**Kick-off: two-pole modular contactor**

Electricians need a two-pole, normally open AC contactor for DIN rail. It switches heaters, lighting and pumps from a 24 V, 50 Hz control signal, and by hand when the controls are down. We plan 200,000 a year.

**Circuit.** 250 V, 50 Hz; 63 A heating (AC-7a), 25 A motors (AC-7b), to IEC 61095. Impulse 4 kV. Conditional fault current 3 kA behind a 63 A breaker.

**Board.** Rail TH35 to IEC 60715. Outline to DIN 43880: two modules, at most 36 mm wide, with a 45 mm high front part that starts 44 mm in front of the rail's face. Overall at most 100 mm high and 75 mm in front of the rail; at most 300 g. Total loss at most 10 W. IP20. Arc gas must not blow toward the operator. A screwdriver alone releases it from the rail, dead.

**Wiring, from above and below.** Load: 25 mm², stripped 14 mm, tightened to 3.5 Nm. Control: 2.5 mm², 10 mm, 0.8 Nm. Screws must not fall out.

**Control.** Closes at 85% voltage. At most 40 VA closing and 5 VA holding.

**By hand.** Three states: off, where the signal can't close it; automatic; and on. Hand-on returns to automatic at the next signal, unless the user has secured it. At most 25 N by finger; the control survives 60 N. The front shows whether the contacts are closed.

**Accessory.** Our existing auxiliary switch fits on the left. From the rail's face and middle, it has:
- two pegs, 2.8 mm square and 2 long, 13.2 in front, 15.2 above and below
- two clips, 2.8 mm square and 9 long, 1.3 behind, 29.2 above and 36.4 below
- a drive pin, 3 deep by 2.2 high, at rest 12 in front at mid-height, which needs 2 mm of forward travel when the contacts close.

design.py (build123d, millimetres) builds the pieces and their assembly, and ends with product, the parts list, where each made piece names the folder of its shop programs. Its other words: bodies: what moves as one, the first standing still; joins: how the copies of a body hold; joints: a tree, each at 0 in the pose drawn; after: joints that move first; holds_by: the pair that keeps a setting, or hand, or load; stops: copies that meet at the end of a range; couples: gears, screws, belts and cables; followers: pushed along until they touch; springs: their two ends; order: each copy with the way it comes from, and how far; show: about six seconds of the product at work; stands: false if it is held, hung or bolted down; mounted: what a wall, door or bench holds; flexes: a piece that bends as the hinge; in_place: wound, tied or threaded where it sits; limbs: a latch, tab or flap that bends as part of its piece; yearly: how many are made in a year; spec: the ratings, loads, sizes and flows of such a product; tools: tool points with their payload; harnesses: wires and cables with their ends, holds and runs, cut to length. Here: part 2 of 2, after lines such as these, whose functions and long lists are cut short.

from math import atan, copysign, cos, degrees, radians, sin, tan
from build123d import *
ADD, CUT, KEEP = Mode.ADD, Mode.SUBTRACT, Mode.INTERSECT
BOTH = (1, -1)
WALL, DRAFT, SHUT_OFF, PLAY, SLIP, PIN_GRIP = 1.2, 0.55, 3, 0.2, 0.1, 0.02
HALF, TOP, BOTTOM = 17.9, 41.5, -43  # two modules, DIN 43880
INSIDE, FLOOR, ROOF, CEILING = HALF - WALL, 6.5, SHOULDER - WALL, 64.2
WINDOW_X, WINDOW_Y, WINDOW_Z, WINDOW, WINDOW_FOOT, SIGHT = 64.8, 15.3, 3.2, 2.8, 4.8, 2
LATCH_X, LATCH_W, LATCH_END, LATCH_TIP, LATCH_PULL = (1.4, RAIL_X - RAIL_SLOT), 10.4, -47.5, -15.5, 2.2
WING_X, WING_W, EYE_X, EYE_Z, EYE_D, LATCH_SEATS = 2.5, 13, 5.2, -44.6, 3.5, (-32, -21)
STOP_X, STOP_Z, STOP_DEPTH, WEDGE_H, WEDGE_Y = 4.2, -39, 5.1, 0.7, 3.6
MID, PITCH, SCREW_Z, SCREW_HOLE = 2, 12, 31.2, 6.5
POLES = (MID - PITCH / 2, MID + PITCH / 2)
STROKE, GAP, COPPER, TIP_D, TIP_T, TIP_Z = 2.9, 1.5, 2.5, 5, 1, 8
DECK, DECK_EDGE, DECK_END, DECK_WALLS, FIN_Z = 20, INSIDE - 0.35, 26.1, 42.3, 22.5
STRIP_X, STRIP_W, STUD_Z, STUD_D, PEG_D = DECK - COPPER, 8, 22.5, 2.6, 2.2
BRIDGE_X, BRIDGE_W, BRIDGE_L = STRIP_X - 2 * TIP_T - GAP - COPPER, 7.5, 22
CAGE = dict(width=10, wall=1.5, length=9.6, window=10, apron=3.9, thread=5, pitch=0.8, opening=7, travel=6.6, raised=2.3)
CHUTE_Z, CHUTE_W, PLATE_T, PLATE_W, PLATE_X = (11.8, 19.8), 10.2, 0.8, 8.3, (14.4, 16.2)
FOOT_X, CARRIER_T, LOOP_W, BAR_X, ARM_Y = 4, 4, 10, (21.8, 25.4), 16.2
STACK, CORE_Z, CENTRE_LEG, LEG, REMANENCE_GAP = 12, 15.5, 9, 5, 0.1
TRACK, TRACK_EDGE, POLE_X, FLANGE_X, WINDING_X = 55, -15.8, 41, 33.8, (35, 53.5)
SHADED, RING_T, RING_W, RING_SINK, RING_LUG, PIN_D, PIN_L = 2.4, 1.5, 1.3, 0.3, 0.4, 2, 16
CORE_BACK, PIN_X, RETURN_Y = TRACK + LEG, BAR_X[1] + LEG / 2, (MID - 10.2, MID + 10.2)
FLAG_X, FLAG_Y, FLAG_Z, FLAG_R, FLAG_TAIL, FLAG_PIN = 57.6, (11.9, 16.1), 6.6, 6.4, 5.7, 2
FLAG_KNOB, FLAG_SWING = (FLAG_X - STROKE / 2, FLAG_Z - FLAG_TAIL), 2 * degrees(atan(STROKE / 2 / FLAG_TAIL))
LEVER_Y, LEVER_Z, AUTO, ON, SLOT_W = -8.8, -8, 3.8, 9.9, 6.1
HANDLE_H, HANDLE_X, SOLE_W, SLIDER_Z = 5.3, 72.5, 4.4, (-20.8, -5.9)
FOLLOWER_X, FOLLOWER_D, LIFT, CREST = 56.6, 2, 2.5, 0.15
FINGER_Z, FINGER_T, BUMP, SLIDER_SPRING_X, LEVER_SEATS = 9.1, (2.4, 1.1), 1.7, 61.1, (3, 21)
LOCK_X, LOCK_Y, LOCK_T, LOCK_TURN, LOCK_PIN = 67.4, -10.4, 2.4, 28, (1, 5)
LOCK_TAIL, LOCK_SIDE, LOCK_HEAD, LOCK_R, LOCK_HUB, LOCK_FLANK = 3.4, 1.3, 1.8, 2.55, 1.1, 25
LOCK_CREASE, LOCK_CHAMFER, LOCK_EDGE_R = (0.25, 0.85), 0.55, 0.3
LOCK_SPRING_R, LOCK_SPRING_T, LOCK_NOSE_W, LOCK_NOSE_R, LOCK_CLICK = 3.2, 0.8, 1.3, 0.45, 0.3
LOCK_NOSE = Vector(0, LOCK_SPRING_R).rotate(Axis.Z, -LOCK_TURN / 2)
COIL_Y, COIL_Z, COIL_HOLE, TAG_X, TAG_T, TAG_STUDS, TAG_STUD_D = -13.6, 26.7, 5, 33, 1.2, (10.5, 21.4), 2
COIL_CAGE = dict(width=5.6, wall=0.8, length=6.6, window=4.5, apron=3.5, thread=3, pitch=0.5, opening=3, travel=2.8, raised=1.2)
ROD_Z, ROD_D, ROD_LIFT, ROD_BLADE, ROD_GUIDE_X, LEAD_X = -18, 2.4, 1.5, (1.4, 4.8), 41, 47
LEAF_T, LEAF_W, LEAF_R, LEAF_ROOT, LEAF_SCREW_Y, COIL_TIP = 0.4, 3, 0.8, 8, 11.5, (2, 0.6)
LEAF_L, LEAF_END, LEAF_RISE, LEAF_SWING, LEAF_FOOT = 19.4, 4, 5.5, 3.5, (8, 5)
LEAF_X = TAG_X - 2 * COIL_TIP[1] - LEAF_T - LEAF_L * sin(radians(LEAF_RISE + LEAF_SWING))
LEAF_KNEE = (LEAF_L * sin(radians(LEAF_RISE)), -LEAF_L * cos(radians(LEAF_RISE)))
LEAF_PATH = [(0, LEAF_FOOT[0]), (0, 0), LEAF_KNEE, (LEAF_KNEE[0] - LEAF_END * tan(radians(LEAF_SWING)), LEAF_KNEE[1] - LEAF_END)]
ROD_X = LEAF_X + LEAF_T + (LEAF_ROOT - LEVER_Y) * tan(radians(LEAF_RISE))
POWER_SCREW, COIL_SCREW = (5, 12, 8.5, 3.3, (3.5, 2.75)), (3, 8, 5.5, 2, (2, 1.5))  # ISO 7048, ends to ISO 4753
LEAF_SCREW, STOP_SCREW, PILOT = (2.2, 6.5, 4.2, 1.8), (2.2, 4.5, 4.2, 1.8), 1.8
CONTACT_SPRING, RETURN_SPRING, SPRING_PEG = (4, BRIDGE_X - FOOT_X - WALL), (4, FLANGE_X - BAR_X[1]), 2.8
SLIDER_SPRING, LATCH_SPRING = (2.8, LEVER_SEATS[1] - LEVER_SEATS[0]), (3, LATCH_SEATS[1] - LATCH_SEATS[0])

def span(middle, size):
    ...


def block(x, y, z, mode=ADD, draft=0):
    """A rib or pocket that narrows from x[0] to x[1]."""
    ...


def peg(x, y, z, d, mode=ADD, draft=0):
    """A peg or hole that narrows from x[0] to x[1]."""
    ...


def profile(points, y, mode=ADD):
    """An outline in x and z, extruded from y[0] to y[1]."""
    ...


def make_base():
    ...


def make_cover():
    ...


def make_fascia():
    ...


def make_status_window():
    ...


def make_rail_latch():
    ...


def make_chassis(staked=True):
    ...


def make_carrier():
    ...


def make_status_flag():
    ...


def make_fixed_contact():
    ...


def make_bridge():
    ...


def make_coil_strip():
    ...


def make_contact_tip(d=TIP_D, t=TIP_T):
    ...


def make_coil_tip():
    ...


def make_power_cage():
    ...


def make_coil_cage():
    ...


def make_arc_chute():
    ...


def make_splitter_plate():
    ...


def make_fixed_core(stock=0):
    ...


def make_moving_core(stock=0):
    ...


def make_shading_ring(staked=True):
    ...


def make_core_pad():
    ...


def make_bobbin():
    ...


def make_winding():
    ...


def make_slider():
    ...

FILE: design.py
def make_lock():
    flank = [Vector(x, (LOCK_R - x) * tan(radians(LOCK_FLANK))).rotate(Axis.Z, -LOCK_TURN) for x in (LOCK_R + 0.5, 0.5)]
    with BuildPart() as lock:
        # Head: the chamfered lobe, pressed to lock
        with BuildSketch() as head:
            Polygon((0, -LOCK_HEAD), (LOCK_R, -LOCK_HEAD), *flank, align=None)
            Circle(LOCK_R, mode=KEEP)
            split(bisect_by=Plane.YZ.offset(LOCK_CREASE[1]))
            fillet(head.vertices().group_by(Axis.Y)[0], LOCK_EDGE_R + SLIP)
        extrude(amount=LOCK_T / 2, both=True)
        fillet([e for e in lock.edges().filter_by(Plane.XY) if e.center().Y < -LOCK_HUB], LOCK_EDGE_R)
        with BuildSketch(Plane.XZ.rotated((0, 0, LOCK_FLANK))) as section:
            Rectangle(2 * (LOCK_HUB + LOCK_CHAMFER - PLAY), LOCK_T)
            chamfer(section.vertices(), LOCK_CHAMFER)
        extrude(amount=LOCK_TAIL, both=True, mode=KEEP)
        # Tail: the round lobe, which swings into the slot's notch and is pressed to free it
        with BuildPart() as tail:
            with BuildSketch() as lobe:
                Polygon((-LOCK_TAIL, 0), (-LOCK_TAIL, -LOCK_SIDE), (LOCK_CREASE[0], -LOCK_SIDE), (LOCK_CREASE[0], 0), align=None)
                fillet(lobe.vertices().group_by(Axis.X)[-1], 2 * LOCK_EDGE_R)
            extrude(amount=LOCK_T / 2, both=True)
            fillet([e for e in tail.edges().filter_by(Plane.XY) if e.center().X > SLIP - LOCK_TAIL], LOCK_EDGE_R)
        # The bowed spring, which narrows to a nose that clicks over the pocket's ridge; hub and neck
        with BuildSketch():
            Circle(LOCK_SPRING_R)
            Circle(LOCK_SPRING_R - LOCK_SPRING_T, mode=CUT)
            Polygon((0, 0), LOCK_NOSE * 3, (-2 * LOCK_TAIL, -LOCK_SIDE), align=None, mode=KEEP)
            with Locations(LOCK_NOSE):
                Circle(LOCK_NOSE_R)
            Circle(LOCK_HUB)
            with Locations((-0.2, 0.25)):
                Circle(LOCK_HUB + 0.15)
            Polygon((0, -0.9), (1.6, -0.9), (1.2, 0), flank[1], align=None)
        extrude(amount=LOCK_T / 2 - PLAY, both=True)
        for s in BOTH:
            taper = [(-2.2, LOCK_T / 2), (-0.7, LOCK_NOSE_W / 2), (LOCK_R, LOCK_NOSE_W / 2), (LOCK_R, LOCK_T / 2)]
            profile([(x, s * z) for x, z in taper], (LOCK_SPRING_R / 2, 2 * LOCK_SPRING_R), CUT)
        Hole((LOCK_PIN[0] + 0.15) / 2)
    return lock.part


def make_push_rod():
    with BuildPart() as rod:
        peg((0, TRACK - ROD_X), 0, 0, ROD_D)
        fillet(rod.edges().filter_by(GeomType.CIRCLE), ROD_D / 2 - 0.1)
        block((2, WINDING_X[1] + 0.12 - ROD_LIFT - ROD_X), span(0, ROD_BLADE[0]), span(0, ROD_BLADE[1]))
    return rod.part


def make_cutoff_leaf():
    with BuildPart() as leaf:
        with BuildSketch():
            with BuildLine():
                path = FilletPolyline(*LEAF_PATH, radius=LEAF_R + LEAF_T / 2)
            sweep(Edge.make_line(*[(x, LEAF_FOOT[0]) for x in span(0, LEAF_T)]), path)
        extrude(amount=LEAF_W / 2, both=True)
        block(span(0, LEAF_T), (1, LEAF_FOOT[0]), span(0, LEAF_FOOT[1]))
        peg(span(0, LEAF_T), LEAF_SCREW_Y - LEAF_ROOT, 0, LEAF_SCREW[0] + PLAY, CUT)
    return leaf.part


def make_spring(outside, length):  # the room that the coils take
    with BuildPart() as spring:
        with BuildSketch():
            Circle(outside / 2)
            Circle(outside / 2 - 0.35, mode=CUT)
        extrude(amount=length)
    return spring.part


def make_screw(thread, length, head, height, dog=None):
    """A screw with a cross recess."""
    with BuildPart() as screw:
        Cylinder(head / 2, height, align=(Align.CENTER, Align.CENTER, Align.MIN))
        fillet(screw.edges().sort_by(Axis.Z)[-1], height / (10 if dog else 3))
        Cylinder(thread / 2, length - (dog[1] if dog else 0), align=(Align.CENTER, Align.CENTER, Align.MAX))
        if dog:
            Cylinder(dog[0] / 2, length, align=(Align.CENTER, Align.CENTER, Align.MAX))
        with BuildSketch(Plane.XY.offset(height)):
            for angle in (0, 90):
                Rectangle(head / 2, thread / 5, rotation=angle)
        extrude(amount=-0.6 * height, mode=CUT)
    return screw.part


def make_spring_pin(d, length):  # a plain tube as fitted; the free pin is about a tenth larger
    with BuildPart() as pin:
        with BuildSketch():
            Circle(d / 2 + PIN_GRIP)
            Circle(0.3 * d, mode=CUT)
        extrude(amount=length)
    return pin.part


def make_core_pin():  # only its middle third is grooved, and grips the core; the grooves are left out
    with BuildPart() as pin:
        Cylinder(PIN_D / 2, PIN_L)
        chamfer(pin.edges().filter_by(GeomType.CIRCLE), 0.2)
    return pin.part


def at(x=0, y=0, z=0):
    return [x, y, z - LATCH_END]


def place(x=0, y=0, z=0, turn=(0, 0, 0)):
    return Location(tuple(at(x, y, z)), turn)


FORWARD, BACKWARD, END = (0, 90, 0), (0, 180, 0), {1: (0, 0, 0), -1: (180, 0, 0)}
TERMINALS = [(y, s) for y in POLES for s in BOTH]

if __name__ == "__main__":
    contact, bridge, tip, strip = make_fixed_contact(), make_bridge(), make_contact_tip(), make_coil_strip()
    chute, plate, ring = make_arc_chute(), make_splitter_plate(), make_shading_ring()
    cage, coil_cage, coil_tip = make_power_cage(), make_coil_cage(), make_coil_tip()
    leaf_end = place(LEAF_X + LEAF_T / 2 + LEAF_KNEE[0], LEAF_ROOT + LEAF_KNEE[1], ROD_Z, (0, 0, -LEAF_SWING))
    assembly = Compound(children=[
        place() * make_base(),  # Base-1
        place() * make_cover(),  # Cover-1
        place() * make_fascia(),  # Fascia-1
        place(WINDOW_X, WINDOW_Y, WINDOW_Z) * make_status_window(),  # Status window-1
        place() * make_rail_latch(),  # Rail latch-1
        place(LATCH_X[1], 0, LATCH_SEATS[0]) * make_spring(*LATCH_SPRING),  # Latch spring-1
        place(STOP_X, 0, STOP_Z, (0, -90, 0)) * make_screw(*STOP_SCREW),  # Stop screw-1
        place() * make_chassis(),  # Chassis-1
        place() * make_carrier(),  # Carrier-1
        *[place(STRIP_X, y, 0, END[s]) * contact for y, s in TERMINALS],  # Fixed contact
        *[place(STRIP_X, y, s * TIP_Z, BACKWARD) * tip for y, s in TERMINALS],  # Contact tip
        *[place(BRIDGE_X + COPPER, y, s * TIP_Z) * tip for y, s in TERMINALS],  # Contact tip
        *[place(BRIDGE_X, y) * bridge for y in POLES],  # Bridge
        *[place(FOOT_X + WALL, y, 0, FORWARD) * make_spring(*CONTACT_SPRING) for y in POLES],  # Contact spring
        *[place(0, y, 0, END[s]) * chute for y, s in TERMINALS],  # Arc chute
        *[place(x - PLATE_T / 2, y, s * CHUTE_Z[0], END[s]) * plate for y, s in TERMINALS for x in PLATE_X],  # Splitter plate
        *[place(STRIP_X - CAGE["opening"] + CAGE["raised"], y, s * SCREW_Z, END[s]) * cage for y, s in TERMINALS],  # Power cage
        *[place(DECK + POWER_SCREW[1], y, s * SCREW_Z, FORWARD) * make_screw(*POWER_SCREW) for y, s in TERMINALS],  # Power screw
        place(BAR_X[1], MID) * make_moving_core(),  # Moving core-1
        place(PIN_X, MID, 0, (90, 0, 0)) * make_core_pin(),  # Core pin-1
        *[place(BAR_X[1], y, 0, FORWARD) * make_spring(*RETURN_SPRING) for y in RETURN_Y],  # Return spring
        place() * make_bobbin(),  # Bobbin-1
        place(WINDING_X[0], MID) * make_winding(),  # Winding-1
        place(CORE_BACK, MID, 0, BACKWARD) * make_fixed_core(),  # Fixed core-1
        *[place(POLE_X + RING_SINK, MID, s * (CORE_Z - SHADED / 2), END[s]) * ring for s in BOTH],  # Shading ring
        place(CORE_BACK, MID) * make_core_pad(),  # Core pad-1
        place(FLAG_X, FLAG_Y[0], FLAG_Z) * make_status_flag(),  # Status flag-1
        *[place(TAG_X, COIL_Y, 0, END[s]) * strip for s in BOTH],  # Coil strip
        *[place(TAG_X - COIL_CAGE["opening"] + COIL_CAGE["raised"], COIL_Y, s * COIL_Z, END[s]) * coil_cage for s in BOTH],  # Coil cage
        *[place(TAG_X + TAG_T + COIL_SCREW[1], COIL_Y, s * COIL_Z, FORWARD) * make_screw(*COIL_SCREW) for s in BOTH],  # Coil screw
        place(LEAF_X + LEAF_T / 2, LEAF_ROOT, ROD_Z) * make_cutoff_leaf(),  # Cutoff leaf-1
        leaf_end * Location((LEAF_T / 2, -0.6 * LEAF_END, 0)) * coil_tip,  # Coil tip-1
        place(TAG_X, COIL_Y, ROD_Z, BACKWARD) * coil_tip,  # Coil tip-2
        place(LEAF_X + LEAF_T, LEAF_SCREW_Y, ROD_Z, FORWARD) * make_screw(*LEAF_SCREW),  # Leaf screw-1
        place(ROD_X, LEVER_Y, ROD_Z) * make_push_rod(),  # Push rod-1
        place() * make_slider(),  # Slider-1
        place(SLIDER_SPRING_X, LEVER_Y, LEVER_SEATS[0]) * make_spring(*SLIDER_SPRING),  # Slider spring-1
        place(LOCK_X, LOCK_Y, LEVER_Z) * make_lock(),  # Lock-1
        place(LOCK_X, LOCK_Y, LEVER_Z - LOCK_PIN[1] / 2) * make_spring_pin(*LOCK_PIN),  # Lock pin-1
    ])

X, Y, Z, BACK, DOWN = [1, 0, 0], [0, 1, 0], [0, 0, 1], [-1, 0, 0], [0, 0, -1]
GREY, YELLOW, RED = "#dcdee4 plastic", "#f0cd1e plastic", "#b8202a plastic"
BRIDGES = {n: [f"Bridge-{n}", f"Contact tip-{2 * n + 3}", f"Contact tip-{2 * n + 4}"] for n in (1, 2)}
# Each terminal: its mark, kind, number, y, z, the cage's travel from where it stands, and the thread's pitch
CLAMPS = [(f"{mark}{n}", kind, n, y, s * z, (-cage["raised"], cage["travel"] - cage["raised"]), cage["pitch"])
          for mark, kind, cage, z, places in (("", "Power", CAGE, SCREW_Z, TERMINALS),
                                              ("A", "Coil", COIL_CAGE, COIL_Z, [(COIL_Y, s) for s in BOTH]))
          for n, (y, s) in enumerate(places, 1)]


def made(material, finish, *names, **more):
    return {name: {"folder": name.lower().replace(" ", "_"), "material": material, "finish": finish, **more} for name in names}


def terminal_screw(size, cage):
    d, length, *_, dog = size
    return {"bought": f"terminal screw with dog point, ISO 7048 M{d}x{length} class 8.8", "material": "bolt steel 23MnB4",
            "finish": "zinc steel", "threads": [{"male": True, "d": d, "pitch": cage["pitch"], "from": [0, 0, 0], "to": [0, 0, dog[1] - length]}]}


def slide(name, point, axis, low, high, on="frame", **more):
    return {"name": name, "type": "slide", "on": on, "moves": name, "at": point, "axis": axis, "range": [low, high], **more}


def stop(joint, value, *between):
    return {"joint": joint, "at": value, "between": between}


def put(*copies, way=X, travel=60, **more):
    return {"put": copies, "from": way, "travel": travel, **more}


def group(name, first, *steps):
    return {"group": name, "steps": [{"put": [first]}, *steps]}


def lead(net, start, copy, end):
    """One of the coil's leads, from (y, z) on the winding to where it is soldered."""
    ends = {"coil": {"on": "Winding-1", "by": "lead", "at": at(LEAD_X, *start), "out": Z if start[1] > 0 else DOWN},
            "tag": {"on": copy, "by": "solder", "at": end, "out": X}}
    return {"name": f"Lead {net}", "after": "@magnet", "ends": ends, "runs": [["coil", 22, "tag"]],
            "wires": [[net, "coil.1", "tag.1", "AWG28 PTFE white", 0.18]]}


product = {
    "name": "Two-pole 63 A modular contactor with manual override",
    "yearly": 200000,
    "pieces": {
        **made("PA6 V0", GREY, "Base", "Cover", "Fascia"),
        **made("PC", "clear", "Status window"),
        **made("acetal (POM)", YELLOW, "Rail latch", "Lock"),
        **made("acetal (POM)", "#26262a plastic", "Slider"),
        **made("PA6-GF30 V0", "#55585c plastic", "Chassis", set=True),
        **made("PA6-GF30 V0", "#55585c plastic", "Arc chute"),
        **made("PBT-GF30 V0", RED, "Carrier"),
        **made("PA6 V0", RED, "Status flag"),
        **made("PBT-GF30 V0", "#303236 plastic", "Bobbin", "Push rod"),
        **made("copper ETP", "silver", "Fixed contact", "Bridge"),
        **made("copper ETP", "copper", "Shading ring", set=True),
        **made("silver contact AgSnO2", "silver", "Contact tip"),
        **made("silver contact AgNi", "silver", "Coil tip"),
        **made("steel DC01", "zinc steel", "Power cage", "Coil cage", "Splitter plate"),
        **made("electrical steel M400-50A", "steel", "Fixed core", "Moving core"),
        **made("copper winding", "copper", "Winding"),
        **made("silicone", "black rubber", "Core pad"),
        **made("brass C260", "silver", "Coil strip"),
        **made("phosphor bronze", "silver", "Cutoff leaf", flexible=True),
        **made("spring steel", "steel", "Contact spring", "Return spring", "Slider spring", "Latch spring"),
        "Power screw": terminal_screw(POWER_SCREW, CAGE),
        "Coil screw": terminal_screw(COIL_SCREW, COIL_CAGE),
        "Leaf screw": {"bought": "TAPPING 2.2x6.5"},
        "Stop screw": {"bought": "TAPPING 2.2x4.5"},
        "Core pin": {"bought": "grooved pin ISO 8742 2x16", "material": "free-cutting steel 11SMnPb30", "finish": "steel"},
        "Lock pin": {"bought": "coiled spring pin ISO 8750 1x5", "material": "spring steel", "finish": "blackened steel"},
    },
    "bodies": {
        "frame": ["Base-1"],
        "lever": ["Slider-1", "Lock pin-1"],
        "lock": ["Lock-1"],
        "rod": ["Push rod-1"],
        "leaf": ["Cutoff leaf-1", "Coil tip-1"],
        "flag": ["Status flag-1"],
        "latch": ["Rail latch-1"],
        "armature": ["Carrier-1", "Moving core-1", "Core pin-1"],  # the pin floats in the carrier, so the poles seat
        **{f"bridge {n}": copies for n, copies in BRIDGES.items()},
        **{f"{part} {mark}": [f"{kind} {part}-{n}"] for mark, kind, n, *_ in CLAMPS for part in ("screw", "cage")},
    },
    "joins": [
        ["Cover-1", "Base-1", "snap"], ["Core pin-1", "Moving core-1", "press"], ["Lock pin-1", "Slider-1", "press"],
        ["Bobbin-1", "Chassis-1", "snap"], ["Coil tip-1", "Cutoff leaf-1", "weld"], ["Coil tip-2", "Coil strip-2", "weld"],
        ["Fascia-1", "Cover-1", "weld"],  # ultrasonic; the ridge that melts is left out
        ["Winding-1", "Bobbin-1", "glue"],  # wound on and varnished
        *[[f"Shading ring-{n}", "Fixed core-1", "stake"] for n in (1, 2)],
        *[[f"Coil strip-{n}", "Chassis-1", "stake"] for n in (1, 2)],
        *[[f"Fixed contact-{n}", "Chassis-1", "stake"] for n in range(1, 5)],
        *[[f"Contact tip-{n}", f"Fixed contact-{n}", "weld"] for n in range(1, 5)],
        *[[f"Contact tip-{n + 5}", f"Bridge-{n // 2 + 1}", "weld"] for n in range(4)],
        # The plates only wedge in their drafted grooves; the base's ribs keep them in
        *[[f"Splitter plate-{n + 1}", f"Arc chute-{n // 2 + 1}", "press"] for n in range(8)],
    ],
    "joints": [
        # The detent holds O and auto; at I the carrier's follower holds the slider behind its crest
        slide("lever", at(CEILING, LEVER_Y, LEVER_Z), Z, 0, ON, holds_by=["Slider-1", "Bobbin-1"]),
        {"name": "lock", "type": "hinge", "on": "lever", "moves": "lock", "at": at(LOCK_X, LOCK_Y, LEVER_Z), "axis": Z,
         "range": [0, LOCK_TURN], "after": {"lever": ON}, "holds_by": ["Lock-1", "Slider-1"]},
        slide("armature", at(PIN_X, MID), X, 0, STROKE),
        *[slide(f"bridge {n}", at(BRIDGE_X, y), X, GAP - STROKE, 0, "armature") for n, y in enumerate(POLES, 1)],
        {"name": "flag", "type": "hinge", "on": "frame", "moves": "flag", "at": at(FLAG_X, sum(FLAG_Y) / 2, FLAG_Z),
         "axis": [0, -1, 0], "range": [0, FLAG_SWING]},
        slide("rod", at(TRACK, LEVER_Y, ROD_Z), X, 0, ROD_LIFT),
        {"name": "leaf", "type": "hinge", "on": "frame", "moves": "leaf", "at": at(LEAF_X + LEAF_T / 2, LEAF_ROOT, ROD_Z), "axis": Z,
         "range": [0, LEAF_SWING], "flexes": "Cutoff leaf-1"},  # it bends all along from its screwed foot, which stays still
        slide("latch", at(WING_X, 0, LATCH_SEATS[1]), Z, -LATCH_PULL, 0),
        # A screw has no bearing: it turns in its cage, between the strip and the cover's tube
        *[{"name": f"screw {mark}", "type": "hinge", "on": "frame", "moves": f"screw {mark}", "at": at(TAG_X, y, z),
           "axis": BACK, "range": [360 * end / pitch for end in travel]} for mark, _, _, y, z, travel, pitch in CLAMPS],
        *[slide(f"cage {mark}", at(TAG_X, y, z), X, *travel) for mark, _, _, y, z, travel, _ in CLAMPS],
    ],
    "limbs": [  # both bend along their length and have no hinge
        {"name": "detent", "of": "Slider-1", "at": at(TRACK + BUMP + 1, LEVER_Y, SLIDER_Z[1]), "axis": Y, "range": [0, 6.6],
         "box": [[TRACK - 0.1, LEVER_Y - 2.3, SLIDER_Z[1] + 0.1], [TRACK + 4.4, LEVER_Y + 2.3, FINGER_Z + 1]]},
        {"name": "click", "of": "Lock-1", "at": at(LOCK_X - 2.3, LOCK_Y + LOCK_SPRING_R / 2, LEVER_Z), "axis": DOWN, "range": [0, 7],
         "box": [[-LOCK_TAIL, LOCK_SPRING_R / 2, -LOCK_T], [LOCK_R, LOCK_SPRING_R + 1, LOCK_T]]},
    ],
    "stops": [
        stop("lever", 0, "Slider-1", "Cover-1"), stop("lever", ON, "Slider-1", "Cover-1"),
        stop("lock", 0, "Lock-1", "Slider-1"), stop("lock", LOCK_TURN, "Lock-1", "Slider-1"),
        stop("armature", 0, "Carrier-1", "Base-1"), stop("armature", STROKE, "Moving core-1", "Fixed core-1"),
        stop("rod", ROD_LIFT, "Push rod-1", "Bobbin-1"), stop("leaf", LEAF_SWING, "Coil tip-1", "Coil tip-2"),
        stop("latch", 0, "Rail latch-1", "Base-1"), stop("latch", -LATCH_PULL, "Rail latch-1", "Stop screw-1"),
        *[stop(f"bridge {n}", 0, f"Bridge-{n}", "Carrier-1") for n in (1, 2)],
    ],
    "couples": [
        *[{"follows": f"cage {mark}", "drive": f"screw {mark}", "ratio": pitch / 360,
           "between": [f"{kind} cage-{n}", f"{kind} screw-{n}"]} for mark, kind, n, *_, pitch in CLAMPS],
        # The flag's knob meshes in the carrier's notch like one tooth in a rack
        {"follows": "flag", "drive": "armature", "ratio": FLAG_SWING / STROKE, "between": ["Status flag-1", "Carrier-1"]},
    ],
    "followers": [
        {"joint": "armature", "between": ["Carrier-1", "Slider-1"], "toward": -1},
        *[{"joint": f"bridge {n}", "between": [BRIDGES[n][1], f"Contact tip-{2 * n - 1}"], "toward": 1} for n in (1, 2)],
        {"joint": "rod", "between": ["Push rod-1", "Slider-1"], "toward": 1},
        {"joint": "leaf", "between": ["Cutoff leaf-1", "Push rod-1"], "toward": 1},
        {"joint": "detent", "between": ["detent", "Bobbin-1"], "toward": -1},
        {"joint": "click", "between": ["click", "Slider-1"], "toward": -1},
    ],
    "springs": [
        *[{"copy": f"Return spring-{n}", "from": ["armature", at(BAR_X[1], y)], "to": ["frame", at(FLANGE_X, y)]}
          for n, y in enumerate(RETURN_Y, 1)],
        *[{"copy": f"Contact spring-{n}", "from": ["armature", at(FOOT_X + WALL, y)], "to": [f"bridge {n}", at(BRIDGE_X, y)]}
          for n, y in enumerate(POLES, 1)],
        {"copy": "Slider spring-1", "from": ["lever", at(SLIDER_SPRING_X, LEVER_Y, LEVER_SEATS[0])],
         "to": ["frame", at(SLIDER_SPRING_X, LEVER_Y, LEVER_SEATS[1])]},
        {"copy": "Cutoff leaf-1", "from": ["frame", at(LEAF_X, LEAF_ROOT, ROD_Z)], "to": ["rod", at(ROD_X, LEVER_Y, ROD_Z)]},
        {"copy": "Latch spring-1", "from": ["frame", at(LATCH_X[1], 0, LATCH_SEATS[0])],
         "to": ["latch", at(LATCH_X[1], 0, LATCH_SEATS[1])]},
    ],
    "order": [
        *[group(f"contact {n}", f"Fixed contact-{n}", put(f"Contact tip-{n}", way=BACK)) for n in range(1, 5)],
        *[group(f"bridge {n}", copies[0], put(*copies[1:])) for n, copies in BRIDGES.items()],
        *[group(f"chute {n}", f"Arc chute-{n}", put(*[f"Splitter plate-{2 * n - k}" for k in range(2)], way=[0, 0, -s]))
          for n, (_, s) in enumerate(TERMINALS, 1)],
        group("A1", "Coil strip-1", put("Coil cage-1", way=Z)),
        group("A2", "Coil strip-2", put("Coil tip-2", way=BACK), put("Coil cage-2", way=DOWN)),
        group("leaf", "Cutoff leaf-1", put("Coil tip-1")),
        group("armature", "Carrier-1", put("Moving core-1"), put("Core pin-1", way=Y)),
        group("core", "Fixed core-1", put("Shading ring-1", "Shading ring-2", way=BACK)),
        group("magnet", "Bobbin-1", {"put": ["Winding-1"], "in_place": "wound"}, put("@core")),
        group("works", "Chassis-1",
              *[put(f"@contact {n}", way=BACK) for n in range(1, 5)],
              put("@armature"),
              *[{"put": [f"@bridge {n}"], "path": [[FOOT_X + 2.1 - BRIDGE_X, 0, 0], [0, 0, 50]]} for n in (1, 2)],
              put("Contact spring-1", "Contact spring-2", way=Z),
              *[put(f"Power cage-{n}", way=[0, 0, s]) for n, (_, s) in enumerate(TERMINALS, 1)],
              put(*[f"Power screw-{n}" for n in range(1, 5)]),
              put("@leaf"), put("Leaf screw-1"), put("@A1"), put("@A2"), put("Coil screw-1", "Coil screw-2"),
              put("Push rod-1"), put("Return spring-1", "Return spring-2"), put("@magnet"), put("Status flag-1", way=Y)),
        group("lever", "Slider-1", put("Lock-1", way=[0, -1, 0]), put("Lock pin-1", way=Z)),
        group("cover", "Cover-1", put("Status window-1"), put("Fascia-1"),
              {"put": ["@lever"], "path": [[0, 0, ON], [-70, 0, 0]]},  # the lock's head passes through the notch at I
              put("Slider spring-1", "Core pad-1", way=BACK, travel=70)),
        {"put": ["Base-1"]},
        put("Rail latch-1", way=DOWN), put("Latch spring-1", "Stop screw-1", way=BACK),
        *[put(f"@chute {n}") for n in range(1, 5)],
        put("@works"),
        put("@cover", travel=70),
    ],
    "harnesses": [
        lead("A1", (MID - 9, 9.4), "Coil strip-1", at(TAG_X + TAG_T, COIL_Y, -ROD_Z)),
        lead("A2", (MID + 9, -9.4), "Cutoff leaf-1", at(LEAF_X + LEAF_T, LEAF_ROOT + LEAF_FOOT[0] - 1, ROD_Z)),
    ],
    "show": [
        {"move": {"lever": AUTO}, "seconds": 0.7},
        {"move": {"armature": STROKE}, "seconds": 0.5}, {"move": {"armature": 0}, "seconds": 0.5},  # coil on, coil off
        {"move": {"lever": ON}, "seconds": 1},
        {"move": {"lock": LOCK_TURN}, "seconds": 0.6}, {"move": {"lock": 0}, "seconds": 0.6},
        {"move": {"lever": 0}, "seconds": 1.2},
        {"move": {"latch": -LATCH_PULL}, "seconds": 0.5}, {"move": {"latch": 0}, "seconds": 0.4},
    ],
    "stands": False,
    "mounted": ["Base-1"],
    "spec": {
        "mates": [["Base-1", "DIN foot"]],
        # With the latch pulled, it tilts forward and lifts off the upper hook
        "swap": {"pull": X, "grip": "Cover-1", "release": "latch", "live": False, "tools": True},
        # The poles' ratings, behind the board's 63 A breaker; coil, coil strips and leaf see 24 V and 0.18 A
        "volts": 250, "amps": 63, "hz": 50, "ka": 3, "bil_kv": 4, "watts_lost": 8.5, "ip": 20, "grams": 230,
        "size": [HANDLE_X, 2 * HALF, TOP - LATCH_END],
        "work": [{"drive": "lever", "by": "finger", "out": "armature", "travel": LIFT}],
        "loads": [{"joint": "lever", "newtons": 60}, {"joint": "latch", "newtons": 60},
                  {"joint": "screw 1", "newton_metres": 3.5}, {"joint": "screw A1", "newton_metres": 0.8}],
    },
}
